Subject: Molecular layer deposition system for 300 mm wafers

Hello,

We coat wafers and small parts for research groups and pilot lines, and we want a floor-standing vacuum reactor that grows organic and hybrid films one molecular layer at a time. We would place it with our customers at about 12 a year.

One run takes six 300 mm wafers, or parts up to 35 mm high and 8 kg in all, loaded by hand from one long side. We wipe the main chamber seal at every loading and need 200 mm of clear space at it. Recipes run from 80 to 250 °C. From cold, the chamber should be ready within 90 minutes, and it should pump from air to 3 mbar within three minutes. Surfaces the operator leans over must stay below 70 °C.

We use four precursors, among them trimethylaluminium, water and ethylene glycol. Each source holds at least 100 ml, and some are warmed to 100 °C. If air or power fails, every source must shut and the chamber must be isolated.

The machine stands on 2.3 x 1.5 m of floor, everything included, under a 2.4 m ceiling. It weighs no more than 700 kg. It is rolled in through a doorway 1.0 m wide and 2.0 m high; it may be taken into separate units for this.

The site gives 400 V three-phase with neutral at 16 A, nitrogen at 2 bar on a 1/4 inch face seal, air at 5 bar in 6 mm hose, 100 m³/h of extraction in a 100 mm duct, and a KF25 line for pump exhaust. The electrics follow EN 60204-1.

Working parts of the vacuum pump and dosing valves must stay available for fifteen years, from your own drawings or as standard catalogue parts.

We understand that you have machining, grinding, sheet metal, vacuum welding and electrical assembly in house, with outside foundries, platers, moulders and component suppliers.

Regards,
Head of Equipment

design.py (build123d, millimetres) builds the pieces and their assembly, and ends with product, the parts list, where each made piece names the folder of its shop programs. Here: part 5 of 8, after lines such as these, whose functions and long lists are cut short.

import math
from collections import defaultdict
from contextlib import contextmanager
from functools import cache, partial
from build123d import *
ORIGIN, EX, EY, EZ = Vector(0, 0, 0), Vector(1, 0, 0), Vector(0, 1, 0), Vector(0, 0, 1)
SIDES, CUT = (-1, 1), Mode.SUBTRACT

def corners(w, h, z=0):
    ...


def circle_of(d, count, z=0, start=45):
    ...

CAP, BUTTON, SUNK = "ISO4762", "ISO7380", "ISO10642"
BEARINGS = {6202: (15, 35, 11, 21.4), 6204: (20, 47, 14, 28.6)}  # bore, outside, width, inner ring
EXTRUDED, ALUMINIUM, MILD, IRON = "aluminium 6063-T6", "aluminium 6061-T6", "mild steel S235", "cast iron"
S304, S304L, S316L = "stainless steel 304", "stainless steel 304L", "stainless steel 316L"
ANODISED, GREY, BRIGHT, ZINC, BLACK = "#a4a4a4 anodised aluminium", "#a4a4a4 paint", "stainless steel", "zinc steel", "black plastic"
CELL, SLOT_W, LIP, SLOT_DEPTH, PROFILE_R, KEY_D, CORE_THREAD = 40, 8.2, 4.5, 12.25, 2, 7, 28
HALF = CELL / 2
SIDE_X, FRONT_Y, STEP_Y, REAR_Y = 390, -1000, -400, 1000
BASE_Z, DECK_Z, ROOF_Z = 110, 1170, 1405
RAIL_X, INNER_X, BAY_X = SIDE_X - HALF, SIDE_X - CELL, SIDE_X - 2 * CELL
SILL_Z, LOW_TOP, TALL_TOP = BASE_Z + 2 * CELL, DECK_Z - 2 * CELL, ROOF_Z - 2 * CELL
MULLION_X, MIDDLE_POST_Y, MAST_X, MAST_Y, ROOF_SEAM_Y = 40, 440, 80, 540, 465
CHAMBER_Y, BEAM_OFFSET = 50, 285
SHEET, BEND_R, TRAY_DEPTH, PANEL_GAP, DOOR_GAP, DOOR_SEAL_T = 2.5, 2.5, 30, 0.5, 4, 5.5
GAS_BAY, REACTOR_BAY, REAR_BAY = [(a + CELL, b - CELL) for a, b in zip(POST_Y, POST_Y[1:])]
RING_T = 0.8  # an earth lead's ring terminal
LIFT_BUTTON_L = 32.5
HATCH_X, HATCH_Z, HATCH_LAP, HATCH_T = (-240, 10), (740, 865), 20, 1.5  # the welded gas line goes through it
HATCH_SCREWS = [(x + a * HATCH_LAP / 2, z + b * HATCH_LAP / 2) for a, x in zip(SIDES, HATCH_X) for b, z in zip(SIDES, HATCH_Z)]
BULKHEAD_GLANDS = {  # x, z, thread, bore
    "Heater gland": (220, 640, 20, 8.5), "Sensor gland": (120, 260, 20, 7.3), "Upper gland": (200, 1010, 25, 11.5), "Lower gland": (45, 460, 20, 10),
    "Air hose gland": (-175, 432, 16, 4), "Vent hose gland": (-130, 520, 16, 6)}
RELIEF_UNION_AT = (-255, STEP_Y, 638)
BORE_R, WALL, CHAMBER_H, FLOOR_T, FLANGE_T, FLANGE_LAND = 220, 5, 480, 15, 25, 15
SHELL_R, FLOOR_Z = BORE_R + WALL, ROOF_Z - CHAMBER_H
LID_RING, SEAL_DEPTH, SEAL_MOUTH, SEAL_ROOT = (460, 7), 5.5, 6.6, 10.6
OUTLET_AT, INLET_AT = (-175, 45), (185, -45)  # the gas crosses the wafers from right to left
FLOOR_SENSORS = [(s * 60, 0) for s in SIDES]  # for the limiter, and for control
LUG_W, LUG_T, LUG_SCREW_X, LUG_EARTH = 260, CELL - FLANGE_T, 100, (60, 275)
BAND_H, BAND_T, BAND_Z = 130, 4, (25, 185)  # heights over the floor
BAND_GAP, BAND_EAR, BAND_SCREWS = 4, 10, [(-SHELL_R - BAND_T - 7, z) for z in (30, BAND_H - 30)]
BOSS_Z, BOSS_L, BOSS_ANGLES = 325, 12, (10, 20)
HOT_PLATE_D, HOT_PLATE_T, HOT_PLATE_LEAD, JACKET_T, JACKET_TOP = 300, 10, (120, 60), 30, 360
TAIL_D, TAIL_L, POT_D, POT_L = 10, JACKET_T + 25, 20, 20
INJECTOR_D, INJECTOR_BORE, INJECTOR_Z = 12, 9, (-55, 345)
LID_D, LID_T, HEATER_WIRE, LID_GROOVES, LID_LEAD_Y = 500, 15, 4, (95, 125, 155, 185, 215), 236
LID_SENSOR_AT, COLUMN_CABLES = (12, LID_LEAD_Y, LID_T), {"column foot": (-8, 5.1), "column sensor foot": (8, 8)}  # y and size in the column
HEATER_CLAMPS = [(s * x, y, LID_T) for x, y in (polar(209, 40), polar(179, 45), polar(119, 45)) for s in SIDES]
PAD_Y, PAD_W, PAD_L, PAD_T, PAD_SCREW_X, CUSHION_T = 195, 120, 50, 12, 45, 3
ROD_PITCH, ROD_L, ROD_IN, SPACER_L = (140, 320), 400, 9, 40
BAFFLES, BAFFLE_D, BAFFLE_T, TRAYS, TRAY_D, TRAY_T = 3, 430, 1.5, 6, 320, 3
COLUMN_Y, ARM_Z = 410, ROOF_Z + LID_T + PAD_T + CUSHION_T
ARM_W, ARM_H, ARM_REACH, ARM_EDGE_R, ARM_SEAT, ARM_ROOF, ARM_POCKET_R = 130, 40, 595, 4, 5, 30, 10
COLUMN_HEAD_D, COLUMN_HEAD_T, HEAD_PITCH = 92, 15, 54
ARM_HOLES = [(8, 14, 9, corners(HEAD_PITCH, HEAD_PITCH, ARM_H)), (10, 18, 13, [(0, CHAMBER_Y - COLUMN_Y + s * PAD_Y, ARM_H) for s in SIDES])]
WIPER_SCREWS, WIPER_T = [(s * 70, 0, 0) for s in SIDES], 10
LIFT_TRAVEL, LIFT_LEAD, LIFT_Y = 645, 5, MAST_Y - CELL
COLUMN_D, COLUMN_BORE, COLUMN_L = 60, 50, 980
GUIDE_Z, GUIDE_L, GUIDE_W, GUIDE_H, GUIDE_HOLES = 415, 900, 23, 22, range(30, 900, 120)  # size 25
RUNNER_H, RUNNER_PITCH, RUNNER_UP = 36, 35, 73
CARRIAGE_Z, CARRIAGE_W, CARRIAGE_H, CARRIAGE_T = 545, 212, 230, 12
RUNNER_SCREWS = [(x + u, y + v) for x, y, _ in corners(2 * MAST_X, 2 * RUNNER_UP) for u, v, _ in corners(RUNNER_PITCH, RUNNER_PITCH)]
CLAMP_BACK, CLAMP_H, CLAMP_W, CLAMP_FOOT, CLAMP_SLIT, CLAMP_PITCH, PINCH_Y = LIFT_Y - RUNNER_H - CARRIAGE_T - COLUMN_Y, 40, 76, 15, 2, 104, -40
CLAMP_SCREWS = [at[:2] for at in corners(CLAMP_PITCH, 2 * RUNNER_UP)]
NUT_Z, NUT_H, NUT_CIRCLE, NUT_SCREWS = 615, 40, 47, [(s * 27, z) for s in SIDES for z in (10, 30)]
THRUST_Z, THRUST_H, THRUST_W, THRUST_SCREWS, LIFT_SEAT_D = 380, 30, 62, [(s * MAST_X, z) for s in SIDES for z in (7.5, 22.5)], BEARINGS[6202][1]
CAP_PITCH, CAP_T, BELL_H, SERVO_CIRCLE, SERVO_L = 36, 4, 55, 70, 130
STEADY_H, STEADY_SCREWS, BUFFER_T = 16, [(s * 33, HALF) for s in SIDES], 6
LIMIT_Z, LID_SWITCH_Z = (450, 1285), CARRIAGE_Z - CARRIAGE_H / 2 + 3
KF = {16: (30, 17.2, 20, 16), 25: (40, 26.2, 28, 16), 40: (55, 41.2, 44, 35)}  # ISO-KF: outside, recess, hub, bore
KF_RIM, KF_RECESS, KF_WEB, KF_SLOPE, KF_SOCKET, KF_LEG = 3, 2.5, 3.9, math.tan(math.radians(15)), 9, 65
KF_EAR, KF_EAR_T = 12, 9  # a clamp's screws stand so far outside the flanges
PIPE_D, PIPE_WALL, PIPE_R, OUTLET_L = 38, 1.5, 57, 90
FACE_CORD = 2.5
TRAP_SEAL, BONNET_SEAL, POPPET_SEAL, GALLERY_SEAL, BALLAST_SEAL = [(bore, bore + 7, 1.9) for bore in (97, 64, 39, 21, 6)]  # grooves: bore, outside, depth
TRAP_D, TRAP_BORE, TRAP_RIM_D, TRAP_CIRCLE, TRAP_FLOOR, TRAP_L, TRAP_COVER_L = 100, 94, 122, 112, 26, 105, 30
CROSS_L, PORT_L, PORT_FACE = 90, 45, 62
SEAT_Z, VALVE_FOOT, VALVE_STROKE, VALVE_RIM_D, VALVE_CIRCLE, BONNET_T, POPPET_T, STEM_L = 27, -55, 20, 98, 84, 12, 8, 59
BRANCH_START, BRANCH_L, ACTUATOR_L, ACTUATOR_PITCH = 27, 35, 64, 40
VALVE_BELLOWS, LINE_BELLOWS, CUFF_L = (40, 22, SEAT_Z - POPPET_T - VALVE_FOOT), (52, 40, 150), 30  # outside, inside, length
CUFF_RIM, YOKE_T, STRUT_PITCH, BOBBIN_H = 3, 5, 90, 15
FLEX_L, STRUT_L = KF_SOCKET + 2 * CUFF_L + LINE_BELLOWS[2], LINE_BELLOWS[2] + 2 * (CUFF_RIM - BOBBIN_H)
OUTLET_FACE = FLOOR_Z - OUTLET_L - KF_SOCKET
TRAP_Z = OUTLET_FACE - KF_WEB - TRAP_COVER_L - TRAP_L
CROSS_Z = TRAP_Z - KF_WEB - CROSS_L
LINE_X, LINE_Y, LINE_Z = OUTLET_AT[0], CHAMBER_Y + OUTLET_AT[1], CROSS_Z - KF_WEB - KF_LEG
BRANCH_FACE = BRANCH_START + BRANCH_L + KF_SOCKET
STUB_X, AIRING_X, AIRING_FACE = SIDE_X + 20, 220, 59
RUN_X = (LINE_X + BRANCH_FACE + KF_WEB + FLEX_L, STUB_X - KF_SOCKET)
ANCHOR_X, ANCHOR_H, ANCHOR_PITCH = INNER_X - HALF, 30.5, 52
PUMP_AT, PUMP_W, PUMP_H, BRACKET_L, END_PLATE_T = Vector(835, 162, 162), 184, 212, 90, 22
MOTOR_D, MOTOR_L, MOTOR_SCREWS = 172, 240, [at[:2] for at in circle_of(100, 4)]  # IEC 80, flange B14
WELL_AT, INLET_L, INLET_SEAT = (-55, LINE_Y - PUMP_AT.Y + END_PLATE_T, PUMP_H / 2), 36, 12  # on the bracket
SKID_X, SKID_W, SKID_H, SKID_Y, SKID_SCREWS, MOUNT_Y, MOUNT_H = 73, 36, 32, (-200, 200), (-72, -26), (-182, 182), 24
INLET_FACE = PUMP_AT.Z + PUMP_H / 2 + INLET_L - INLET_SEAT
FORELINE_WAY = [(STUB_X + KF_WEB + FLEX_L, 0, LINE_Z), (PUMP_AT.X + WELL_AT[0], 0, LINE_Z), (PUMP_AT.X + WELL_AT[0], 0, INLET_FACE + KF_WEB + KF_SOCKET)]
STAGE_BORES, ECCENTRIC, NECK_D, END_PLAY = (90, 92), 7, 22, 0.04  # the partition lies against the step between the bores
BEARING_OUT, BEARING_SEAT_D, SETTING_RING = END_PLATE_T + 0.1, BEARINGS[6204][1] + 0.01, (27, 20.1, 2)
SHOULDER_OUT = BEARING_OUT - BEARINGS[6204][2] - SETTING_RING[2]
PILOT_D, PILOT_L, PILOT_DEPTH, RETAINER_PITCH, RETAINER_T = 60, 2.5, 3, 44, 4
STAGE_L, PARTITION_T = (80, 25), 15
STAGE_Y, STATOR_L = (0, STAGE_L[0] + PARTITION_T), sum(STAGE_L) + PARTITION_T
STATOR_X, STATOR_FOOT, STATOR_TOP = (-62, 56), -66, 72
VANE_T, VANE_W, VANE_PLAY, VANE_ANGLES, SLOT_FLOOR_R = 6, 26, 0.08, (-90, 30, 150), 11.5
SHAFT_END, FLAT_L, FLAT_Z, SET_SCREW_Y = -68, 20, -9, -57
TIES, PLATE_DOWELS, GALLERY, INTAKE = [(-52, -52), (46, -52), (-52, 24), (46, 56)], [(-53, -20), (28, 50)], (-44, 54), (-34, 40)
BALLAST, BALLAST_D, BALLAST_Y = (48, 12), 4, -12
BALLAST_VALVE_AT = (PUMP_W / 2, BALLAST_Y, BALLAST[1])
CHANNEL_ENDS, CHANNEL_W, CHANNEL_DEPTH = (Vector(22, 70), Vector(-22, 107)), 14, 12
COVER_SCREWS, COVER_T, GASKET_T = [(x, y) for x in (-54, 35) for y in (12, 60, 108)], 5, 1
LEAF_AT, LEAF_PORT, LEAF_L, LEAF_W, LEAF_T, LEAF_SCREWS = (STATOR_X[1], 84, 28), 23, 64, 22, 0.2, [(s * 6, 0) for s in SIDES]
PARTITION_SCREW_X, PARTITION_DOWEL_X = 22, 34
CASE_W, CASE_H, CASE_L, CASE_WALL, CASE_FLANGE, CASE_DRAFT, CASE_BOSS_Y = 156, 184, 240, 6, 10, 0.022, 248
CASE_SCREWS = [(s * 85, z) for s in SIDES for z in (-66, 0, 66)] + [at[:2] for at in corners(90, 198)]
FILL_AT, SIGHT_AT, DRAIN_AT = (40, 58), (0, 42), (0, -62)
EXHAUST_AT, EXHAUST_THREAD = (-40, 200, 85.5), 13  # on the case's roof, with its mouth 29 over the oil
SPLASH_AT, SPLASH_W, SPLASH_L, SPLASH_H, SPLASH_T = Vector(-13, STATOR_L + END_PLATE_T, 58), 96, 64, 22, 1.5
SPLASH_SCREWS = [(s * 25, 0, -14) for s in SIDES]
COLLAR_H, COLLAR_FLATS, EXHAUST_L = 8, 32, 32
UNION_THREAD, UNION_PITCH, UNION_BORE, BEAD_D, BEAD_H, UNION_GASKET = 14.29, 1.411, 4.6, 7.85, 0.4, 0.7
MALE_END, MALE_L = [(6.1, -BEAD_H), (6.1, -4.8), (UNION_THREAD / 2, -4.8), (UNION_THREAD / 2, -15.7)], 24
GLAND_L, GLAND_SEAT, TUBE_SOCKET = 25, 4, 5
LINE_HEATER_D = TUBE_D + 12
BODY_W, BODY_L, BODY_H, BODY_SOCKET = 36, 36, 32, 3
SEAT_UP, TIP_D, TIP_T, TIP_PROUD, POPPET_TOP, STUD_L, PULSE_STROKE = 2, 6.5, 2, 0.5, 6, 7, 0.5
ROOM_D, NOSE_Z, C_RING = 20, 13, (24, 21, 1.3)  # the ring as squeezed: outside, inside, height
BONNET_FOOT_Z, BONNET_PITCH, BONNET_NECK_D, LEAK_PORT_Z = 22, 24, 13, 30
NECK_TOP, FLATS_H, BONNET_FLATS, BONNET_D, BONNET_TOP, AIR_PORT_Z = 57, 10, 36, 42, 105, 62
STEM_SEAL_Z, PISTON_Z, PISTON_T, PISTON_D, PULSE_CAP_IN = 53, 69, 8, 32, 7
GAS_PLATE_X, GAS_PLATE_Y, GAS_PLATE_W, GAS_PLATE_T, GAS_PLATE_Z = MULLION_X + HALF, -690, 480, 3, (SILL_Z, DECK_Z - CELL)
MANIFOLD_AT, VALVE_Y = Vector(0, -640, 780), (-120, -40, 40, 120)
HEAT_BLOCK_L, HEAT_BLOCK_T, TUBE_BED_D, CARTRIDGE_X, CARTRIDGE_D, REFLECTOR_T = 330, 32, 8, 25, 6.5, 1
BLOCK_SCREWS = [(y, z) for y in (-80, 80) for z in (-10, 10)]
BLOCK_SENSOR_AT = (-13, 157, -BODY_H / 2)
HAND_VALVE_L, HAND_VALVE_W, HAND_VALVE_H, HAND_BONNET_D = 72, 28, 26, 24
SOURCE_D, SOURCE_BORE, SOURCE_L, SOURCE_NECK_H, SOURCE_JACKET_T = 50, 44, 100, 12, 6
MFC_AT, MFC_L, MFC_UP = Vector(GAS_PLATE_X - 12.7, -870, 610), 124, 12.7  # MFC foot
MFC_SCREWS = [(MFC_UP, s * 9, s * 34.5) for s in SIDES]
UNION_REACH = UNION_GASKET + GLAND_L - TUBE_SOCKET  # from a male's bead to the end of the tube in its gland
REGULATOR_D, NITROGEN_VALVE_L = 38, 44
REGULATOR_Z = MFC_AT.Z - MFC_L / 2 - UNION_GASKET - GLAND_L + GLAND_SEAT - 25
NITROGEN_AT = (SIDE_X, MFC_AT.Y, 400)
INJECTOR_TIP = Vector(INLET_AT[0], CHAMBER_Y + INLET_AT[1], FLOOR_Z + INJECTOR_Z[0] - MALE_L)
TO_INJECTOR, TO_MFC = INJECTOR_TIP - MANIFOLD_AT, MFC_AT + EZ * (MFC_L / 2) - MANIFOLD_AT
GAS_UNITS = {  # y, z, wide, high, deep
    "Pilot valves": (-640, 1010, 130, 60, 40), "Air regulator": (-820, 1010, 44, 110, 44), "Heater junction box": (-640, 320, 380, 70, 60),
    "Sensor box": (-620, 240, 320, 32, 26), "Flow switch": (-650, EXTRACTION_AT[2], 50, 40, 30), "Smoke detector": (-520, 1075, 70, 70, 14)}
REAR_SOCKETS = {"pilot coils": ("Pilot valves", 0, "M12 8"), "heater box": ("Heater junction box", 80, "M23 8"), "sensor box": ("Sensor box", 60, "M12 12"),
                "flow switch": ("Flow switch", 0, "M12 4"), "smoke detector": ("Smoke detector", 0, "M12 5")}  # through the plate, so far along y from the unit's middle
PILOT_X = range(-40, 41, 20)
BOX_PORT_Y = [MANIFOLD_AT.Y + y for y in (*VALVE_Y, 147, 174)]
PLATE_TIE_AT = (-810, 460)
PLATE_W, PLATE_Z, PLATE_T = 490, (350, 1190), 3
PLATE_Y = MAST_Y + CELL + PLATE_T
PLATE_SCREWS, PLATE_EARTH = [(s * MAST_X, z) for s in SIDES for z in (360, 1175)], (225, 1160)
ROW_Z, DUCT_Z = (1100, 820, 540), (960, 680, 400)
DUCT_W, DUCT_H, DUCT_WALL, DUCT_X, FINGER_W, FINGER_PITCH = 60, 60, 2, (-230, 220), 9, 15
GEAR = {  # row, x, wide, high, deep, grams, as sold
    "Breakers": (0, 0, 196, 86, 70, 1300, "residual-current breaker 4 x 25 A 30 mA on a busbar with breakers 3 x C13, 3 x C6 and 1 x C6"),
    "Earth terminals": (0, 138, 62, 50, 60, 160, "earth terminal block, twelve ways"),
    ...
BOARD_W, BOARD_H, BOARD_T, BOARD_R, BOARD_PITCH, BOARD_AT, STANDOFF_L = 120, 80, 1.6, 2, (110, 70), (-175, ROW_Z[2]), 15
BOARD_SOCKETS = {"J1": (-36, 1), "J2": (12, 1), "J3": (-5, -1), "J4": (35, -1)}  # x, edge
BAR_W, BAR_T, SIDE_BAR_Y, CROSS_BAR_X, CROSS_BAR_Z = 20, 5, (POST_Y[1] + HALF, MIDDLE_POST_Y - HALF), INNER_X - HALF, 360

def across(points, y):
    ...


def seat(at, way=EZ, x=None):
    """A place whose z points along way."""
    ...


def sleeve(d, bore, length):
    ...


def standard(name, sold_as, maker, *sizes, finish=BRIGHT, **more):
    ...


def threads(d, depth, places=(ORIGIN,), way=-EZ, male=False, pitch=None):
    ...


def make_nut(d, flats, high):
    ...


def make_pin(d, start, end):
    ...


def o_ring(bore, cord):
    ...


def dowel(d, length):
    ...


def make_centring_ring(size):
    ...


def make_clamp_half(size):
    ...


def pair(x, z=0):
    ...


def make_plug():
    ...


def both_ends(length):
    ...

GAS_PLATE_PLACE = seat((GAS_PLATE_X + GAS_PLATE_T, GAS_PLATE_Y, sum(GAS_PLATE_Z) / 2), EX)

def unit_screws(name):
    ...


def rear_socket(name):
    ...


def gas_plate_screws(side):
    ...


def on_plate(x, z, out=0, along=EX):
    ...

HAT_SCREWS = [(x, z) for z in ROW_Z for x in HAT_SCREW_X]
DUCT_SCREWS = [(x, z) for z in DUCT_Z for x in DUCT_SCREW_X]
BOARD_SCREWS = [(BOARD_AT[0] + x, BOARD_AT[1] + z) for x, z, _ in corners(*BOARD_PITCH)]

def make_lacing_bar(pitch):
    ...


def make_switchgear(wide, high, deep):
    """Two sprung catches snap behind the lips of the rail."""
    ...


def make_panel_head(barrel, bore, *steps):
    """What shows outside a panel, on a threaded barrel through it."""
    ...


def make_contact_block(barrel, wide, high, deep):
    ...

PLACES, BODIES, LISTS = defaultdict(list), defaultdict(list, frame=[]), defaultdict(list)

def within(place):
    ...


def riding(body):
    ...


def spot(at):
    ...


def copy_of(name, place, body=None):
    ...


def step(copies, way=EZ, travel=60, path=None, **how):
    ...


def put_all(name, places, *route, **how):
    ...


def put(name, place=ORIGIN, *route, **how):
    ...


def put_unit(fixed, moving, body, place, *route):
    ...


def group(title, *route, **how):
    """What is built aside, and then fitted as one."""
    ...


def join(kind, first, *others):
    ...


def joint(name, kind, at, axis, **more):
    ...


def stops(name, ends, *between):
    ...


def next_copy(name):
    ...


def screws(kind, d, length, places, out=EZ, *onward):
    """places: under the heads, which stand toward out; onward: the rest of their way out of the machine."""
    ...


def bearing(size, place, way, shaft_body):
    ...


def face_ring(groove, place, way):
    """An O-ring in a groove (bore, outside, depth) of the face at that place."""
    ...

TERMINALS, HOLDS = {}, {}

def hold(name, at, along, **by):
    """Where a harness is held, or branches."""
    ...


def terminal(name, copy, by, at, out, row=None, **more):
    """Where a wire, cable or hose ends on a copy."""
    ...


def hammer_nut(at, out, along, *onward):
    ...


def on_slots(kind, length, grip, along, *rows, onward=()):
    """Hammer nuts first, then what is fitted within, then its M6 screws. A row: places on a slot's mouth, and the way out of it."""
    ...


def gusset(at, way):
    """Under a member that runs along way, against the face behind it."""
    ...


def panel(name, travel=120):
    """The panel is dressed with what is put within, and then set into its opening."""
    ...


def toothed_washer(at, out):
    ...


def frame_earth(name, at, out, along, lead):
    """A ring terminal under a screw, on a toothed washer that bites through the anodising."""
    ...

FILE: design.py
# ---------------------------------------------------------------- Assembly of lift, chamber and lid

def build_lift():
    lift = joint("lift", "slide", (0, LIFT_Y - GUIDE_H, CARRIAGE_Z), EZ, range=[0, LIFT_TRAVEL])
    spindle = joint("lift screw", "hinge", (0, LIFT_Y, THRUST_Z), -EZ)
    for s in SIDES:
        with within(seat((s * MAST_X, LIFT_Y, GUIDE_Z), -EY)):
            with on_slots(CAP, 25, GUIDE_H - 7, EY, ([(0, y, 0) for y in GUIDE_HOLES], EZ), onward=[EZ * 80]):
                put("Guide rail")
            with riding(lift):
                put_all("Guide block", [EY * (CARRIAGE_Z - GUIDE_Z + up * RUNNER_UP) for up in SIDES], path=[EY * -260, EZ * 60])
    with within((0, LIFT_Y, THRUST_Z)):
        top, width = TALL_TOP - THRUST_Z, BEARINGS[6202][2]
        with (on_slots(CAP, 25, STEADY_H, EX, ([(*at, top) for at in STEADY_SCREWS], -EZ)),
              on_slots(CAP, 40, THRUST_W / 2, EZ, (across(THRUST_SCREWS, 0), -EY)), group("lift drive", -EY, 150)):
            with group("lift screw"):  # the bare screw stands on the anvil while its upper bearing is pressed on
                screw, nut = step([copy_of("Ball screw", ORIGIN, spindle), copy_of("Ball nut", EZ * (NUT_Z - THRUST_Z), lift)])
                with riding(lift), within(EZ * (NUT_Z - THRUST_Z)):
                    put("Nut block", ORIGIN, EZ, TALL_TOP - NUT_Z + 10)
                    screws(CAP, 6, 20, circle_of(NUT_CIRCLE, 4, -10), -EZ)
                with group("steady"):
                    steady = put("Steady block", EZ * (top - STEADY_H))
                    join("glue", put("Lift buffer", EZ * (top - STEADY_H - BUFFER_T), -EZ), steady)
                join("press", bearing(6202, EZ * (top - 12), EZ, spindle)[1], screw)
            with group("thrust bearing", -EZ, 80):
                put("Thrust block")
                for k in (2, 1):
                    bearing(6202, EZ * (THRUST_H - k * width), EZ, spindle)
                put("Bearing cap", EZ * THRUST_H)
                screws(CAP, 4, 12, corners(CAP_PITCH, CAP_PITCH, THRUST_H + CAP_T))
            with riding(spindle):
                put(standard("Lock nut", "precision lock nut M15 x 1", make_nut, 15, 21, 8, finish="steel", material="steel C45", threads=threads(15, 8, way=EZ, pitch=1)), ORIGIN, -EZ)
                coupling = put("Lift coupling", EZ * (10 - BELL_H), -EZ)
            with within(EZ * -BELL_H):
                put("Motor bell", ORIGIN, -EZ)
                motor = put_unit("Lift motor case", "Lift motor shaft", spindle, ORIGIN, -EZ)
                screws(CAP, 5, 70, circle_of(SERVO_CIRCLE, 4, -7), -EZ)
                terminal("lift motor", motor[0], "lead", (30, -10, -25), EX)
                terminal("lift encoder", motor[0], "lead", (30, -10, -70), EX)
            join("clamp", coupling, screw, motor[1])
    with riding(lift):
        with within(seat((0, LIFT_Y - RUNNER_H, CARRIAGE_Z), -EY)):
            put("Carriage plate")
            screws(CAP, 6, 12, [(*at, CARRIAGE_T - 6.5) for at in RUNNER_SCREWS], EZ, EZ * 80)
            screws(CAP, 6, 16, [(x, NUT_Z - CARRIAGE_Z + z, CARRIAGE_T - 6.5) for x, z in NUT_SCREWS], EZ, EZ * 80)
        put_all("Column clamp", [(0, COLUMN_Y, CARRIAGE_Z + s * RUNNER_UP - CLAMP_H / 2) for s in SIDES], -EY)
        screws(CAP, 8, 25, [(x, COLUMN_Y + CLAMP_BACK - CLAMP_FOOT, CARRIAGE_Z + z) for x, z in CLAMP_SCREWS], -EY)
    for name, switch, side, z in (("lower limit", "Limit switch", 1, LIMIT_Z[0]), ("upper limit", "Limit switch", 1, LIMIT_Z[1]), ("lid switch", "Lid switch", -1, LID_SWITCH_Z)):
        with within(seat((side * (MAST_X + HALF), MAST_Y - HALF, z), EX * side)), on_slots(BUTTON, 25, 16, EY, ([(0, s * 9, 0) for s in SIDES], EZ)):
            terminal(name, put(switch), "lead", (-14, 0, 16), EZ)
    LISTS["couples"].append({"follows": spindle, "drive": lift, "ratio": 360 / LIFT_LEAD, "between": [screw, nut], "unit": True})
    LISTS["drives"].append({"joint": lift, "by": motor, "rated": 1400, "peak": 4200, "speed": 50, "brake": True})  # 1.27 N m x 2 pi x 0.9 / 5 mm


def thermometer(name, place):
    with within(place):
        terminal(name, put("Thermometer"), "lead", EZ * 52, EZ)


def build_chamber():
    pot = TAIL_L + POT_L / 2
    lugs = [(x, CHAMBER_Y + y, ROOF_Z - CELL) for x, y, _ in corners(2 * LUG_SCREW_X, 2 * BEAM_OFFSET)]
    bosses = [Rot(0, 0, angle) * seat((SHELL_R, 0, BOSS_Z), EX) for angle in BOSS_ANGLES]
    with on_slots(CAP, 25, LUG_T, EX, (lugs, EZ)), group("chamber", EZ, 620), within((0, CHAMBER_Y, FLOOR_Z)):
        floor = put("Chamber floor")  # all seams TIG, from the inside
        outlet = join("weld", put("Outlet tube", (*OUTLET_AT, -OUTLET_L), -EZ), floor)
        join("weld", put("KF40 flange", (*OUTLET_AT, -OUTLET_L - KF_SOCKET), -EZ), outlet)
        with group("injector", -EZ, 380), within(seat(INLET_AT, EZ, Vector(-INLET_AT[1], INLET_AT[0]))):
            injector = join("weld", put("Injector"), floor)
            join("weld", put("Injector plug", EZ * INJECTOR_Z[1]), injector)
            join("weld", put("Face seal male", seat(EZ * (INJECTOR_Z[0] - MALE_L), -EZ), -EZ), injector)
        shell = join("weld", put("Chamber shell"), floor)
        flange = join("weld", put("Chamber flange", EZ * CHAMBER_H), shell)
        for s in (1, -1):
            join("weld", put("Chamber lug", seat(EZ * (CHAMBER_H - CELL), EZ, EX * s), EY * s, 100), flange)
        for place in bosses:
            with within(place):
                join("weld", put("Sensor boss"), shell)
        bands = [terminal(name, join("clamp", put("Band heater", EZ * z, -EZ, 450), shell), "lead", (SHELL_R + BAND_T + pot, POT_D / 2, z + BAND_H / 2), EY)
                 for name, z in zip(("upper band", "lower band"), BAND_Z[::-1])]
        screws(CAP, 6, 25, [(x, -BAND_GAP / 2 - BAND_EAR, z + up) for x, z in BAND_SCREWS for up in BAND_Z], -EY)
        terminal("floor heater", put("Floor heater", EZ * -FLOOR_T, -EZ, 120), "lead", Vector(HOT_PLATE_LEAD) + (POT_D / 2, 0, -FLOOR_T - HOT_PLATE_T - pot), EX)
        screws(CAP, 8, 16, [EZ * (-FLOOR_T - HOT_PLATE_T)], -EZ)
        join("clamp", put("Chamber jacket", ORIGIN, -EZ, 480), *bands)
        for name, place in zip(("wall sensor", "limiter sensor", "floor limiter sensor", "floor sensor"),
                               [boss * Pos(0, 0, BOSS_L) for boss in bosses] + [seat((*at, -FLOOR_T), -EZ) for at in FLOOR_SENSORS]):
            thermometer(name, place)
        join("snap", put(o_ring(*LID_RING), EZ * (CHAMBER_H - SEAL_DEPTH + LID_RING[1] / 2)), flange)
        with within((*LUG_EARTH, CHAMBER_H - FLANGE_T)):
            terminal("chamber earth", toothed_washer(ORIGIN, EZ), "ring M6", EZ * 0.7, EX, EZ)
            screws(BUTTON, 6, 12, [EZ * (0.7 + RING_T)])
    frame_earth("chamber bond", (260, MAST_Y - CELL, TALL_TOP + HALF), -EY, EX, -EX)
    with harness("Chamber earth", ["chamber earth", 305, (150, 335, 1384), (195, 470, 1352), "chamber bond"]):
        wires("chamber earth", "chamber bond", "4 mm2 silicone", 0, "PE")


def build_lid():
    with panel("Front roof panel"), within((0, COLUMN_Y, ROOF_Z)):
        put("Column wiper", EZ * (-SHEET - WIPER_T), -EZ)
        screws(BUTTON, 6, 12, WIPER_SCREWS)
    with riding("lift"):
        with group("column", EZ, COLUMN_L + 20), within((0, COLUMN_Y, ARM_Z + ARM_SEAT - COLUMN_HEAD_T)):
            column = put("Lift column", EZ * -COLUMN_L)
            join("weld", put("Column head"), column)
            grommet = join("press", put("Column grommet", EZ * -COLUMN_L, -EZ), column)
            for name, (y, _) in COLUMN_CABLES.items():
                hold(name, (0, y, 10 - COLUMN_L), EZ, by=grommet)
        screws(CAP, 8, 55, [(-CLAMP_W / 2, COLUMN_Y + PINCH_Y, CARRIAGE_Z + s * RUNNER_UP) for s in SIDES], -EX)
        for clamp in ("Column clamp-1", "Column clamp-2"):
            join("clamp", clamp, column)
        with group("lid", EZ, 450), within((0, CHAMBER_Y, ROOF_Z)):
            put("Lid")
            terminal("lid heater", put("Lid heater"), "lead", (0, LID_LEAD_Y, LID_T + 4), EZ)
            terminal("lid sensor", put("Lid thermometer", LID_SENSOR_AT), "lead", Vector(LID_SENSOR_AT) + EZ * 6, EZ)
            put_all(standard("Heater washer", "large washer ISO 7093, 4.3 x 12 x 1", sleeve, 12, 4.3, 1, material=S304), HEATER_CLAMPS)
            screws(CAP, 4, 8, [Vector(at) + EZ for at in HEATER_CLAMPS])
            put_all("Lid pad", [(0, s * PAD_Y, LID_T) for s in SIDES])
            screws(SUNK, 6, 20, corners(2 * PAD_SCREW_X, 2 * PAD_Y, LID_T + PAD_T))
            put_all(standard("Rack rod", f"ROD M8x{ROD_L}", make_pin, 8, -ROD_L, 0, material=S316L), corners(*ROD_PITCH, ROD_IN), -EZ)
            z = 0
            for name, t in [("Baffle", BAFFLE_T)] * BAFFLES + [("Wafer tray", TRAY_T)] * TRAYS:
                put_all("Rack spacer", corners(*ROD_PITCH, z - SPACER_L), -EZ, ROD_L + z)
                put(name, EZ * (z := z - SPACER_L - t), -EZ, ROD_L + z + 10)
            put_all(standard("Nut M8", "ISO4032 M8", make_nut, 8, 13, 6.8, material=S316L), [seat(at, -EZ) for at in corners(*ROD_PITCH, z)], -EZ)
        put_all("Lid cushion", [(0, CHAMBER_Y + s * PAD_Y, ARM_Z - CUSHION_T) for s in SIDES])
        with within((0, COLUMN_Y, ARM_Z)):
            put("Lid arm")
            for d, _, deep, places in ARM_HOLES:
                screws(CAP, d, 40, [Vector(at) - EZ * deep for at in places])


# ---------------------------------------------------------------- Assembly of the vacuum line and the pump

@contextmanager
def kf_joint(size, at, out, ears, room=0):
    """On the flange whose face lies there: the ring, then what is fitted within, then the clamp."""
    reach, place = KF[size][0] / 2 + KF_EAR, seat(Vector(at) + out * (KF_WEB / 2), out, ears)
    half = standard(f"KF{size} clamp half", f"half of a two-screw clamp KF{size}", make_clamp_half, size, finish="#f0f0f4 aluminium", material="aluminium A380",
                    threads=threads(5, KF_EAR_T - 1, [(-reach, 1, 0)], EY))
    with within(place), group("ring", EZ, 12):
        put(standard(f"KF{size} centring ring", f"centring ring KF{size}", make_centring_ring, size, material=S304))
        put(o_ring(round(KF[size][1] + 0.8), 5))
    yield
    for angle in (0, 180):
        with within(place * Rot(0, 0, angle)):
            put(half, ORIGIN, EY, KF[size][0] / 2 + 2 + room)
    for angle in (0, 180):
        with within(place * Rot(0, 0, angle)):
            put("Wing screw", seat((reach, KF_EAR_T, 0), EY), EY, 22 + room)


def build_stop_valve():
    """Its spring shuts it; air draws the poppet down."""
    slide = joint("stop valve", "slide", EZ * VALVE_FOOT, -EZ, range=[0, VALVE_STROKE])
    body = put("Stop valve body")
    branch = join("weld", put("Valve branch", seat(EY * -BRANCH_START, -EY), -EY), body)
    join("weld", put("KF40 flange", seat(EY * -BRANCH_FACE, EY), -EY), branch)
    with group("valve insert", -EZ, 100):
        bonnet = put("Stop valve bonnet", EZ * VALVE_FOOT)
        bellows = join("weld", put("Stop valve bellows", EZ * VALVE_FOOT), bonnet)
        with riding(slide):
            poppet = put("Stop valve poppet", EZ * SEAT_Z, EZ, 90)
            join("glue", face_ring(POPPET_SEAL, EZ * SEAT_Z, EZ), poppet)  # vulcanised in its groove
        put(o_ring(BONNET_SEAL[0], FACE_CORD), EZ * (VALVE_FOOT + FACE_CORD / 2 - BONNET_SEAL[2]), EZ, 100)
        with within(EZ * (VALVE_FOOT - BONNET_T)):
            actuator = put_unit("Valve actuator", "Actuator rod", slide, ORIGIN, -EZ)
            screws(CAP, 5, 70, corners(ACTUATOR_PITCH, ACTUATOR_PITCH, -ACTUATOR_L), -EZ)
            terminal("stop valve air", actuator[0], "fitting", (-27, 0, -25), -EX)
            terminal("stop valve reed", actuator[0], "lead", EZ * -ACTUATOR_L, -EZ)
    screws(CAP, 5, 20, circle_of(VALVE_CIRCLE, 4, VALVE_FOOT - BONNET_T, 0), -EZ)
    stops(slide, [0], poppet, body)
    stops(slide, [VALVE_STROKE], *actuator)
    LISTS["springs"].append({"copy": bellows, "from": ["frame", spot(EZ * VALVE_FOOT)], "to": [slide, spot(EZ * (SEAT_Z - POPPET_T))]})
    LISTS["drives"].append({"joint": slide, "by": actuator, "rated": 300, "peak": 370, "speed": 40})  # 5 bar on 1140 mm2, less the spring


def build_vacuum_line():
    with within((LINE_X, LINE_Y, 0)):
        with kf_joint(40, EZ * OUTLET_FACE, -EZ, EY), group("trap", -EZ), within(EZ * TRAP_Z):
            put("Trap cover", EZ * TRAP_L)
            face_ring(TRAP_SEAL, EZ * TRAP_L, -EZ)
            with group("trap cup", -EZ):
                put("Trap cup")
                put("Trap insert", EZ * TRAP_FLOOR, EZ, TRAP_L)
            screws(CAP, 5, 14, circle_of(TRAP_CIRCLE, 4, TRAP_L - 6), -EZ)
        ports = {"Vacuum gauge": EY, "Vent valve": -EY, "Relief valve": -EX}
        middle = EZ * (CROSS_Z + CROSS_L / 2)
        with kf_joint(40, EZ * TRAP_Z, -EZ, EY), group("cross", -EZ):
            cross = put("Cross tube", seat(EZ * CROSS_Z, EZ, -EY))
            for way in ports.values():
                join("weld", put("KF16 flange", seat(middle + way * PORT_FACE, -way), way), cross)
        join("clamp", cross, *all_of("KF40 clamp half")[-2:])
        with kf_joint(40, EZ * CROSS_Z, -EZ, EY), group("stop valve", -EZ), within(seat(EZ * LINE_Z, EZ, EY)):
            build_stop_valve()
        for name, way in ports.items():
            with kf_joint(16, middle + way * PORT_FACE, way, way.cross(EZ)):
                put(name, seat(middle + way * (PORT_FACE + KF_WEB), way), way, 30)
        terminal("gauge", "Vacuum gauge-1", "lead", middle + (0, PORT_FACE + 55, -21), -EZ)
        terminal("vent coil", "Vent valve-1", "lead", middle + (0, -PORT_FACE - 55, -18), -EZ)
        terminal("vent gas", "Vent valve-1", "fitting", middle - EY * (PORT_FACE + KF_WEB + 70), -EY)
        terminal("relief outlet", "Relief valve-1", "fitting", middle - (PORT_FACE + 38, 14, 0), -EY)


def tied_bellows(pipe, face_x):
    """From the pipe's end back to a KF flange: a bellows between two cuffs, and its struts."""
    with within(seat((face_x + (KF_SOCKET + FLEX_L) / 2, LINE_Y, LINE_Z), EX)):
        half, yoke, cuffs = LINE_BELLOWS[2] / 2, LINE_BELLOWS[2] / 2 + CUFF_RIM, []
        with group("tied bellows", -EZ):
            bellows = put("Foreline bellows", EZ * -half)
            for way in (-EZ, EZ):
                cuffs.append(join("weld", put("Bellows cuff", seat(way * (half + CUFF_L), -way), way), bellows))
                join("weld", put("Bellows yoke", seat(way * yoke, way), way), cuffs[-1])
            join("weld", put("KF40 flange", EZ * (-half - CUFF_L - KF_SOCKET), -EZ), cuffs[0])
        join("weld", cuffs[1], pipe)
        for s in SIDES:
            with group("strut", EX * s), within(EX * (s * STRUT_PITCH / 2)):
                put("Bellows strut", EZ * (-STRUT_L / 2))
                for at, way in both_ends(STRUT_L):
                    put("Strut buffer", seat(at, way), way)
        for s in SIDES:
            screws(BUTTON, 6, 10, pair(STRUT_PITCH / 2, s * (yoke + YOKE_T)), EZ * s)


def build_foreline_run():
    """It hangs from a beam of the frame; its bellows lets the hot chamber grow."""
    valve, beam_z = LINE_X + BRANCH_FACE, LINE_Z + ANCHOR_H
    put("Anchor beam", seat((ANCHOR_X, REACTOR_BAY[0] + PANEL_GAP, beam_z + HALF), EY), EX, 100)
    for y, way in zip(REACTOR_BAY, (EY, -EY)):
        hammer_nut((ANCHOR_X, y, beam_z - HALF), way, EZ, EZ * -CELL)
        gusset((ANCHOR_X, y, beam_z), way)
    with on_slots(CAP, 70, 2 * ANCHOR_H, EY, ([(ANCHOR_X, LINE_Y + s * ANCHOR_PITCH / 2, beam_z) for s in SIDES], -EZ), onward=[EZ * -CELL]):
        with kf_joint(40, (valve, LINE_Y, LINE_Z), EX, EZ, 60), group("foreline run", path=[EX * 10, EZ * -60, EX * (SIDE_X - valve + 20)]):
            pipe, port = put("Foreline run", seat((RUN_X[0], LINE_Y, LINE_Z), EX)), Vector(AIRING_X, LINE_Y + AIRING_FACE, LINE_Z)
            join("weld", put("KF40 flange", seat((STUB_X, LINE_Y, LINE_Z), -EX), EX), pipe)
            join("weld", put("KF16 flange", seat(port, -EY), EY), pipe)
            tied_bellows(pipe, valve + KF_WEB)
            with kf_joint(16, port, EY, EX):
                terminal("airing valve", put("Airing valve", seat(port + EY * KF_WEB, EY), EY, 30), "lead", port + EY * (KF_WEB + 80), EY)
        with within(seat((ANCHOR_X, LINE_Y, LINE_Z), EZ, EY)):
            join("clamp", put("Pipe anchor", path=[EY * 40, EZ * 60]), pipe)
            join("clamp", put("Pipe anchor", seat(ORIGIN, -EZ), -EZ), pipe)


def build_foreline():
    """Its bellows keeps the pump's shaking from the cabinet, and gives 15 up or down as the feet are levelled."""
    inlet = Vector(FORELINE_WAY[2][0], LINE_Y, INLET_FACE)
    with kf_joint(40, inlet, EZ, EX), group("foreline"):
        pipe = put("Foreline", EY * LINE_Y)
        join("weld", put("KF40 flange", inlet + EZ * KF_WEB, -EZ), pipe)
        tied_bellows(pipe, STUB_X + KF_WEB)


def vane_reach(angle, bore):
    """From the shaft's axis to the middle of a vane's round tip, as it lies on the bore."""
    along = -ECCENTRIC * math.cos(math.radians(angle))
    return along + math.sqrt(((bore - VANE_T) / 2) ** 2 - ECCENTRIC ** 2 + along ** 2)

def build_pump_block(shaft):
    stator = put("Pump stator")
    with group("rotor", EY, 200):
        with riding(shaft):
            rotor = put("Pump rotor")
        with within(EY * (STAGE_L[0] + PARTITION_T / 2)):
            lower = join("glue", put("Lower partition", ORIGIN, -EZ), stator)  # retaining compound
            for pin in put_all(dowel(4, 16), pair(PARTITION_DOWEL_X, -8)):
                join("press", pin, lower)
            put("Upper partition")
            screws(CAP, 5, 20, pair(PARTITION_SCREW_X, 12))
    for name, y, bore, out in zip(("Long vane", "Short vane"), STAGE_Y, STAGE_BORES, (-EY, EY)):
        for k, angle in enumerate(VANE_ANGLES, 1):
            with within(Rot(0, angle - 90, 0) * Pos(vane_reach(angle, bore), y, 0)), riding(shaft):
                slide = joint(f"{name.lower()} {k}", "slide", ORIGIN, EX, range=[round(vane_reach(end, bore) - vane_reach(angle, bore), 2) for end in (0, 180)])
                with riding(slide):
                    LISTS["followers"].append({"joint": slide, "between": [put(name, ORIGIN, out, 160), stator], "toward": 1})
    for name, y, out in (("Front end plate", 0, -EY), ("Rear end plate", STATOR_L, EY)):
        for pin in put_all(dowel(6, 20), [seat(Vector(at) - out * 8, out) for at in across(PLATE_DOWELS, y)], out):
            join("press", pin, stator)
        put(name, EY * y, out, 90)
        with riding(shaft):
            put("Setting ring", seat(EY * y + out * SHOULDER_OUT, out), out, 90)
        join("press", bearing(6204, seat(EY * y + out * BEARING_OUT, -out), out, shaft)[1], rotor)
    with within(seat(EY * (STATOR_L + BEARING_OUT), EY)):
        with riding(shaft):
            put(standard("Rotor washer", "hardened heavy washer 8.4 x 24 x 5", sleeve, 24, 8.4, 5, finish="blackened steel", material="alloy steel 42CrMo4"))
            screws(CAP, 8, 20, [EZ * 5])
        put("Bearing retainer")
        screws(CAP, 4, 12, corners(RETAINER_PITCH, RETAINER_PITCH, RETAINER_T))
    with within(SPLASH_AT):
        put("Splash plate", EY * SPLASH_L, EY)
        screws(CAP, 4, 8, [Vector(at) + EY * SPLASH_T for at in SPLASH_SCREWS], EY, EY * SPLASH_L)
    put("Cover gasket", EZ * STATOR_TOP)
    put("Stator cover", EZ * (STATOR_TOP + 0.85 * GASKET_T))
    screws(SUNK, 5, 12, [(*at, STATOR_TOP + 0.85 * GASKET_T + COVER_T) for at in COVER_SCREWS])
    with within(seat(LEAF_AT, EX, -EZ)):
        put("Valve leaf")
        put("Leaf stop", EZ * LEAF_T)
        screws(BUTTON, 4, 12, [(*at, LEAF_T + 5) for at in LEAF_SCREWS])
    put("Oil jet", seat((0, CHANNEL_ENDS[1].Y, STATOR_FOOT), -EZ), -EZ)


def build_pump():
    """The pump is slid up to the cabinet with its foreline on it."""
    with kf_joint(40, (STUB_X, LINE_Y, LINE_Z), EX, EZ), group("pump", EX, 250):
        build_bare_pump()
        build_foreline()


def build_bare_pump():
    with within(PUMP_AT):
        shaft, face = joint("pump", "hinge", ORIGIN, -EY), EY * -END_PLATE_T
        with within(face):
            bracket = put("Pump bracket")
            join("glue", put("Pump inlet", seat(Vector(WELL_AT) + EZ * (INLET_L - INLET_SEAT), -EZ)), bracket)  # retaining compound
            seal = standard("Lip seal", "shaft seal 20 x 35 x 7", sleeve, 35, 19.6, 7, finish="black rubber", material="rubber FKM")
            join("press", put(seal, seat(EY * -PILOT_DEPTH, -EY), EY), bracket)
            put("Preload spring", seat(EY * -PILOT_DEPTH, EY), EY)
            for groove, at in zip((GALLERY_SEAL, BALLAST_SEAL), across([GALLERY, BALLAST], 0)):
                face_ring(groove, at, EY)
            put("Ballast valve", seat(BALLAST_VALVE_AT, EX), EX)
            with group("pump motor", -EY, 90):
                motor = put_unit("Pump motor case", "Pump motor shaft", shaft, EY * -BRACKET_L)
                with riding(shaft):
                    join("press", put("Pump coupling", EY * SET_SCREW_Y - face, EY), motor[1])
            terminal("pump motor", motor[0], "screw", (0, -BRACKET_L - 30, -MOTOR_D / 2 - 10), -EZ, EY, pitch=2.6)
            screws(CAP, 6, 80, across(MOTOR_SCREWS, -20), EY)  # heads bedded in sealant
        with group("pump block", EY, 80):
            build_pump_block(shaft)
        screws(CAP, 8, 180, across(TIES, STATOR_L + END_PLATE_T), EY)
        with riding(shaft):
            put(standard("Set screw M6x10", "ISO4026 M6x10", make_pin, 6, -10, 0), seat((0, SET_SCREW_Y, FLAT_Z - 10), -EZ), -EZ, PUMP_H / 2)
        put("Case gasket", seat(face, EY), EY, 200)
        with within(face + EY * (0.85 * GASKET_T)):
            put("Oil case", ORIGIN, EY, 200)
            screws(CAP, 6, 25, across(CASE_SCREWS, CASE_FLANGE), EY)
            with within(EXHAUST_AT):
                put("Pump exhaust")
                with kf_joint(25, EZ * EXHAUST_L, EZ, EY):
                    put("Mist filter", EZ * (EXHAUST_L + KF_WEB))
            for name, places in (("Oil plug", [FILL_AT, DRAIN_AT]), ("Oil sight glass", [SIGHT_AT])):
                plug = standard(name, f"{name.lower()} M20 x 1.5 with its seal", make_plug, finish="aluminium", material=ALUMINIUM, threads=threads(20, 10, male=True, pitch=1.5))
                put_all(plug, [seat(at, EY) for at in across(places, CASE_BOSS_Y)], EY)
        for s in SIDES:
            with within(face + (s * SKID_X, 0, -PUMP_H / 2)):
                put("Pump skid", ORIGIN, -EZ)
                screws(CAP, 8, 35, [(0, y, 13 - SKID_H) for y in SKID_SCREWS], -EZ)
                put_all("Pump mount", [(0, y, -SKID_H) for y in MOUNT_Y], -EZ)
    LISTS["drives"].append({"joint": shaft, "by": motor, "rated": 4.9, "peak": 11, "speed": 8640})


# ---------------------------------------------------------------- Assembly of the gas supply

def gland_on(other, tip, way):
    """A gland with its nut behind it, orbital welded to the other piece."""
    with group("gland", way, 20), within(seat(tip, way)):
        join("weld", put("Face seal gland"), other)
        put("Face seal nut", ORIGIN, -EZ)


def union_gasket(tip, way):
    put(standard("Face seal gasket", "face seal 1/4 gasket", sleeve, 11.9, 5.6, UNION_GASKET, material="nickel alloy 200"), seat(tip, way), way, 20)


def build_pulse_valve(number, body):
    slide = joint(f"pulse valve {number}", "slide", EZ * STEM_SEAL_Z, EZ, range=[0, PULSE_STROKE])
    put("Bonnet seal", EZ * (BODY_H / 2 - C_RING[2]))
    with group("valve head"):
        bonnet = put("Pulse valve bonnet")
        with group("poppet", -EZ):
            with riding(slide):
                poppet = put("Pulse valve poppet")
            bellows = join("weld", put("Pulse valve bellows", EZ * POPPET_TOP), bonnet)
        with riding(slide):
            tip = join("press", put("Pulse valve tip", EZ * SEAT_UP, -EZ), poppet)
            with group("piston", EZ, BONNET_TOP):
                piston = put("Pulse valve piston")
                put(o_ring(5, 2), EZ * STEM_SEAL_Z, -EZ)
                put(o_ring(PISTON_D - 3, 2), EZ * (PISTON_Z + PISTON_T / 2))
    for at in corners(BONNET_PITCH, BONNET_PITCH, BONNET_FOOT_Z):
        screws(CAP, 4, 12, [at], EZ, EX * (2 * at[0]))
    spring = put("Pulse valve spring", EZ * (PISTON_Z + PISTON_T))
    cap = put("Pulse valve cap", EZ * BONNET_TOP)
    with within(seat((-BONNET_FLATS / 2, 0, AIR_PORT_Z), -EX)):
        terminal(slide, put("Air fitting"), "fitting", EZ * 16, EZ)
    stops(slide, [0], tip, body)
    stops(slide, [PULSE_STROKE], piston, cap)
    LISTS["springs"].append({"copy": spring, "from": [slide, spot(EZ * (PISTON_Z + PISTON_T))], "to": ["frame", spot(EZ * (BONNET_TOP - PULSE_CAP_IN))]})
    LISTS["springs"].append({"copy": bellows, "from": [slide, spot(EZ * POPPET_TOP)], "to": ["frame", spot(EZ * NOSE_Z)]})
    LISTS["drives"].append({"joint": slide, "by": [bonnet, piston], "rated": 170, "peak": 190, "speed": 50})  # less the spring and 15 N of air on the bellows


def build_source(number):
    """From the bead of the gland under its pulse valve."""
    valve = EZ * (-UNION_GASKET - HAND_VALVE_L / 2)
    neck = EZ * (GLAND_SEAT - GLAND_L - SOURCE_NECK_H)
    union_gasket(ORIGIN, -EZ)
    with group("source", -EZ, 30), within(valve):
        handle = joint(f"hand valve {number}", "hinge", EX * -42, EX, range=[0, 90], holds_by=[next_copy("Hand valve"), next_copy("Hand valve handle")])
        put_unit("Hand valve", "Hand valve handle", handle, ORIGIN)
        union_gasket(EZ * (-HAND_VALVE_L / 2), -EZ)
        with group("cylinder", -EZ), within(valve):
            cylinder = put("Source cylinder", neck)
            gland_on(join("weld", put("Source neck", neck), cylinder), ORIGIN, EZ)
    with within(valve * 2 + neck):
        jacket = join("clamp", put("Source jacket", in_place="wound"), cylinder)
        for name, x in ((f"jacket {number}", 15), (f"jacket sensor {number}", -20)):
            terminal(name, jacket, "lead", (x, 0, -SOURCE_L - SOURCE_JACKET_T), -EZ)


def build_gas():
    source_tip = EZ * (GLAND_SEAT - BODY_H / 2 - GLAND_L)
    with on_slots(BUTTON, 12, GAS_PLATE_T, EY, (gas_plate_screws(-1), EZ)), on_slots(BUTTON, 12, GAS_PLATE_T, EY, (gas_plate_screws(1), -EZ), onward=[EZ * -50]):
        plate = put("Gas plate", GAS_PLATE_PLACE, EX, 100)
    hold("plate tie", (GAS_PLATE_X - 5, *PLATE_TIE_AT), EY, tie=plate)
    union_gasket(INJECTOR_TIP, -EZ)
    with within(MANIFOLD_AT):
        with group("manifold", path=[EZ * -20, EX * -220, EY * -1050]):
            last, bodies = put("Carrier tube"), []
            valve_at = TO_MFC + EZ * (UNION_REACH + TUBE_SOCKET - GLAND_SEAT + NITROGEN_VALVE_L / 2)
            valve = join("weld", put("Nitrogen valve", valve_at, -EZ), last)
            terminal("nitrogen valve", valve, "fitting", valve_at + (-72, 0, 18), EZ)
            gland_on(valve, TO_MFC + EZ * UNION_GASKET, -EZ)
            for y in VALVE_Y:  # all seams orbital welded
                bodies.append(join("weld", put("Pulse valve body", EY * y, EY), last))
                gland_on(bodies[-1], EY * y + source_tip, -EZ)
                tube = ("Delivery tube", ORIGIN) if y == VALVE_Y[-1] else ("Link tube", seat(EY * (y + BODY_L / 2 - BODY_SOCKET), EY))
                last = join("weld", put(*tube, EY), bodies[-1])
            gland_on(last, TO_INJECTOR - EZ * UNION_GASKET, EZ)
            for number, (y, body) in enumerate(zip(VALVE_Y, bodies), 1):
                with within(EY * y):
                    build_pulse_valve(number, body)
        terminal("line heater", join("clamp", put("Line heater", in_place="wound"), last), "lead", (0, HEAT_BLOCK_L / 2 + 25, -LINE_HEATER_D / 2), -EZ)
        put("Rear heater block", Rot(0, 0, 180), path=[EX * 24, EZ * 130])
        put("Reflector", seat(EX * HEAT_BLOCK_T, EX), EZ, 130)
        put_all("Manifold spacer", [seat((HEAT_BLOCK_T + REFLECTOR_T, *at), EX) for at in BLOCK_SCREWS], EZ, 130)
        with group("heater block", -EX):
            put("Front heater block")
            cartridge = standard("Cartridge heater", "cartridge heater 6.5 x 320, 230 V 250 W, with thermal fuse", make_pin, CARTRIDGE_D - 0.04, -320, 0, material=S304, grams=55)
            end = (-CARTRIDGE_X, HEAT_BLOCK_L / 2 + 4, 0)
            terminal("manifold heater", put(cartridge, seat(end, EY), EY, HEAT_BLOCK_L), "lead", end, EY)
            put(standard("Set screw M4x12", "ISO4026 M4x12", make_pin, 4, -12, 0), seat((-CARTRIDGE_X, 0, 0.02 - CARTRIDGE_D / 2 - 12), -EZ), -EZ)
            thermometer("manifold sensor", seat(BLOCK_SENSOR_AT, -EZ))
        put("Reflector", seat(EX * -HEAT_BLOCK_T, -EX), -EX)
        screws(CAP, 5, 100, [(-HEAT_BLOCK_T - REFLECTOR_T, *at) for at in BLOCK_SCREWS], -EX)
        put_all(standard("Thin nut M5", "ISO4035 M5", make_nut, 5, 8, 2.7), [seat((GAS_PLATE_X + GAS_PLATE_T, *at), EX) for at in BLOCK_SCREWS], EX)
        for number, y in enumerate(VALVE_Y, 1):
            with within(EY * y + source_tip):
                build_source(number)
    with within(MFC_AT):
        union_gasket(EZ * (MFC_L / 2 + UNION_GASKET), -EZ)
        terminal("flow controller", put("Flow controller", path=[EZ * -16, EX * -80]), "D-sub 9", (-110, 0, -20), -EX, EZ, fitted_in_place=True)
        screws(BUTTON, 4, 8, [Vector(at) + EX * GAS_PLATE_T for at in MFC_SCREWS], EX)
        union_gasket(EZ * (-MFC_L / 2), -EZ)
    with group("nitrogen line", path=[EZ * -15, EX * -380]):
        tube, at = put("Supply tube", EY * MFC_AT.Y), Vector(MFC_AT.X, MFC_AT.Y, REGULATOR_Z)
        join("weld", put("Nitrogen inlet", seat(Vector(NITROGEN_AT) - EX * SHEET, EX), EX), tube)
        regulator = terminal("vent supply", join("weld", put("Nitrogen regulator", at), tube), "fitting", at + (-40, REGULATOR_D / 2, 0), EY)
        gland_on(regulator, MFC_AT - EZ * (MFC_L / 2 + UNION_GASKET), EZ)
    for name, (y, z, *_) in GAS_UNITS.items():
        with within(seat((GAS_PLATE_X, y, z), -EX, -EY)):
            put(name)
            screws(BUTTON, 4, 8, [Vector(at) - EZ * GAS_PLATE_T for at in unit_screws(name)], -EZ)
    y, z, wide, _, deep = GAS_UNITS["Pilot valves"]
    terminal("pilot air", "Pilot valves-1", "fitting", (GAS_PLATE_X - deep / 2, y - wide / 2, z), -EY)
    for number, offset in enumerate(PILOT_X, 1):
        terminal(f"pilot {number}", "Pilot valves-1", "fitting", (GAS_PLATE_X - deep, y + offset, z - 15), -EX)
    terminal("pilot 5 branch", "Pilot valves-1", "fitting", (GAS_PLATE_X - deep / 2, y + PILOT_X[-1], z - 30), -EZ)
    y, z, wide, _, deep = GAS_UNITS["Air regulator"]
    for name, s in zip(("regulator in", "regulator out"), SIDES):
        terminal(name, "Air regulator-1", "fitting", (GAS_PLATE_X - deep / 2, y + s * wide / 2, z), EY * s)
    _, z, _, high, deep = GAS_UNITS["Heater junction box"]
    for number, y in enumerate(BOX_PORT_Y, 1):
        terminal(f"socket {number}", "Heater junction box-1", "M12 power 3", (GAS_PLATE_X - deep / 2 - 5, y, z + high / 2), EZ, EY, keyed="numbered sleeves")
    _, z, _, _, deep = GAS_UNITS["Sensor box"]
    for number, y in enumerate(BOX_PORT_Y[:5], 1):
        terminal(f"sensor socket {number}", "Sensor box-1", "M8 3", (GAS_PLATE_X - deep, y, z), -EX, EY, keyed="numbered sleeves")
    for name, (unit, _, plug) in REAR_SOCKETS.items():  # all plugs in the gas bay are wired once their cables are through the bulkhead
        terminal(name, f"{unit}-1", plug, (GAS_PLATE_X, *rear_socket(name)), EX, EY, fitted_in_place=True)
    put("Hatch cover", seat((0, STEP_Y, MANIFOLD_AT.Z), -EY), path=[EX * -45, EY * -20, EX * -120])
    screws(BUTTON, 5, 10, across(HATCH_SCREWS, STEP_Y + SHEET), EY)
    put_all("Thin nut M5", [seat(at, -EY) for at in across(HATCH_SCREWS, STEP_Y - HATCH_T)], -EY, 15)


# ---------------------------------------------------------------- Assembly of the electrics

def lacing_bar(pitch, at, out):
    with within(seat(at, out)), on_slots(BUTTON, 16, BAR_T, EY, (pair(pitch / 2), EZ)):
        put(standard(f"Lacing bar {pitch:g}", f"cable lacing bar {BAR_W} x {BAR_T}, {pitch + BAR_W:g} long", make_lacing_bar, pitch, finish=ZINC, material=MILD), ORIGIN, EZ, 15)


def build_electrics():
    for z in DUCT_Z[::2]:
        lacing_bar(SIDE_BAR_Y[1] - SIDE_BAR_Y[0], (BAY_X, sum(SIDE_BAR_Y) / 2, z), -EX)
    lacing_bar(2 * CROSS_BAR_X, (0, REACTOR_BAY[0], CROSS_BAR_Z), EY)
    with on_slots(BUTTON, 12, PLATE_T, EZ, (across(PLATE_SCREWS, PLATE_Y - PLATE_T), EY)), group("mounting plate", EY, 500):
        plate = put("Mounting plate", on_plate(0, 0))
        rails = put_all("Top-hat rail", [on_plate(0, z) for z in ROW_Z], EY)
        screws(BUTTON, 4, 4, across(HAT_SCREWS, PLATE_Y + 1), EY)
        put_all("Wiring duct", [on_plate(0, z) for z in DUCT_Z], EY)
        screws(BUTTON, 4, 6, across(DUCT_SCREWS, PLATE_Y + DUCT_WALL), EY)
        for name, (row, x, wide, high, deep, grams, sold_as) in GEAR.items():
            standard(name, sold_as, make_switchgear, wide, high, deep, finish="#c8c8c4 plastic", material="PC V0", grams=grams)
            join("snap", put(name, on_plate(x, ROW_Z[row]), EY), rails[row])
        terminal("plate earth", plate, "ring M6", *across([PLATE_EARTH], PLATE_Y), EZ, EY)
        screws(BUTTON, 6, 12, across([PLATE_EARTH], PLATE_Y + RING_T), EY)
        put_all("Board pillar", [on_plate(*at) for at in BOARD_SCREWS], EY)
        board = put("Valve driver board", on_plate(*BOARD_AT, STANDOFF_L, -EX), EY)
        TERMINALS.update({ref: {"board": board, "ref": ref} for ref in BOARD_SOCKETS})
        screws(CAP, 3, 8, across(BOARD_SCREWS, PLATE_Y + STANDOFF_L + BOARD_T), EY)
    frame_earth("frame earth", (260, MAST_Y + CELL, TALL_TOP + HALF), EY, EX, -EZ)


def panel_pitch(barrel):
    return 1.5 if barrel > 16 else 1


def lock_nut(barrel):
    return standard(f"Lock nut M{barrel}", f"lock nut M{barrel} x {panel_pitch(barrel)}", make_nut, barrel, barrel + 5, 5, finish="nickel", material="brass C360",
                    threads=threads(barrel, 5, way=EZ, pitch=panel_pitch(barrel)))


def panel_device(name, sold_as, finish, at, out, barrel, head, bore=0, contacts=None):
    """Its head goes in from outside; its contact block or a nut draws it tight. Gives the two copies."""
    pitch = panel_pitch(barrel)
    standard(name, sold_as, make_panel_head, barrel, bore, *head, finish=finish, material="PA6 V0", threads=threads(barrel, 14, male=True, pitch=pitch))
    if contacts:
        back = standard(f"{name} block", contacts[0], make_contact_block, barrel, *contacts[1:], finish=BLACK, material="PA6 V0", threads=threads(barrel, 14, way=EZ, pitch=pitch))
    else:
        back = lock_nut(barrel)
    return put(name, seat(at, out), out), put(back, seat(Vector(at) - out * SHEET, -out), -out)


def cable_gland(name, at, out, thread, d):
    gland, _ = panel_device(name, f"cable gland M{thread} for cable {d}", "grey plastic", at, out, thread, [(thread + 7, 6), (thread + 4, 26)], d)
    hold(name.lower(), Vector(at) + out * 6, out, by=gland)


def build_bulkhead():
    with panel("Bulkhead"):
        for name, (x, z, thread, d) in BULKHEAD_GLANDS.items():
            cable_gland(name, (x, STEP_Y, z), -EY, thread, d)
        union, _ = panel_device("Relief union", "bulkhead union for hose 10", BLACK, RELIEF_UNION_AT, -EY, 20, [(27, 12)], 8)
        terminal("relief union", union, "fitting", Vector(RELIEF_UNION_AT) + EY * 14, EY)


def lift_button(name, at):
    terminal(name, put("Lift button", seat(at, -EY), -EY), "screw", Vector(at) + EY * LIFT_BUTTON_L, EY, EX, pitch=3.5)
    put(lock_nut(16), seat(Vector(at) + EY * SHEET, EY), EY)
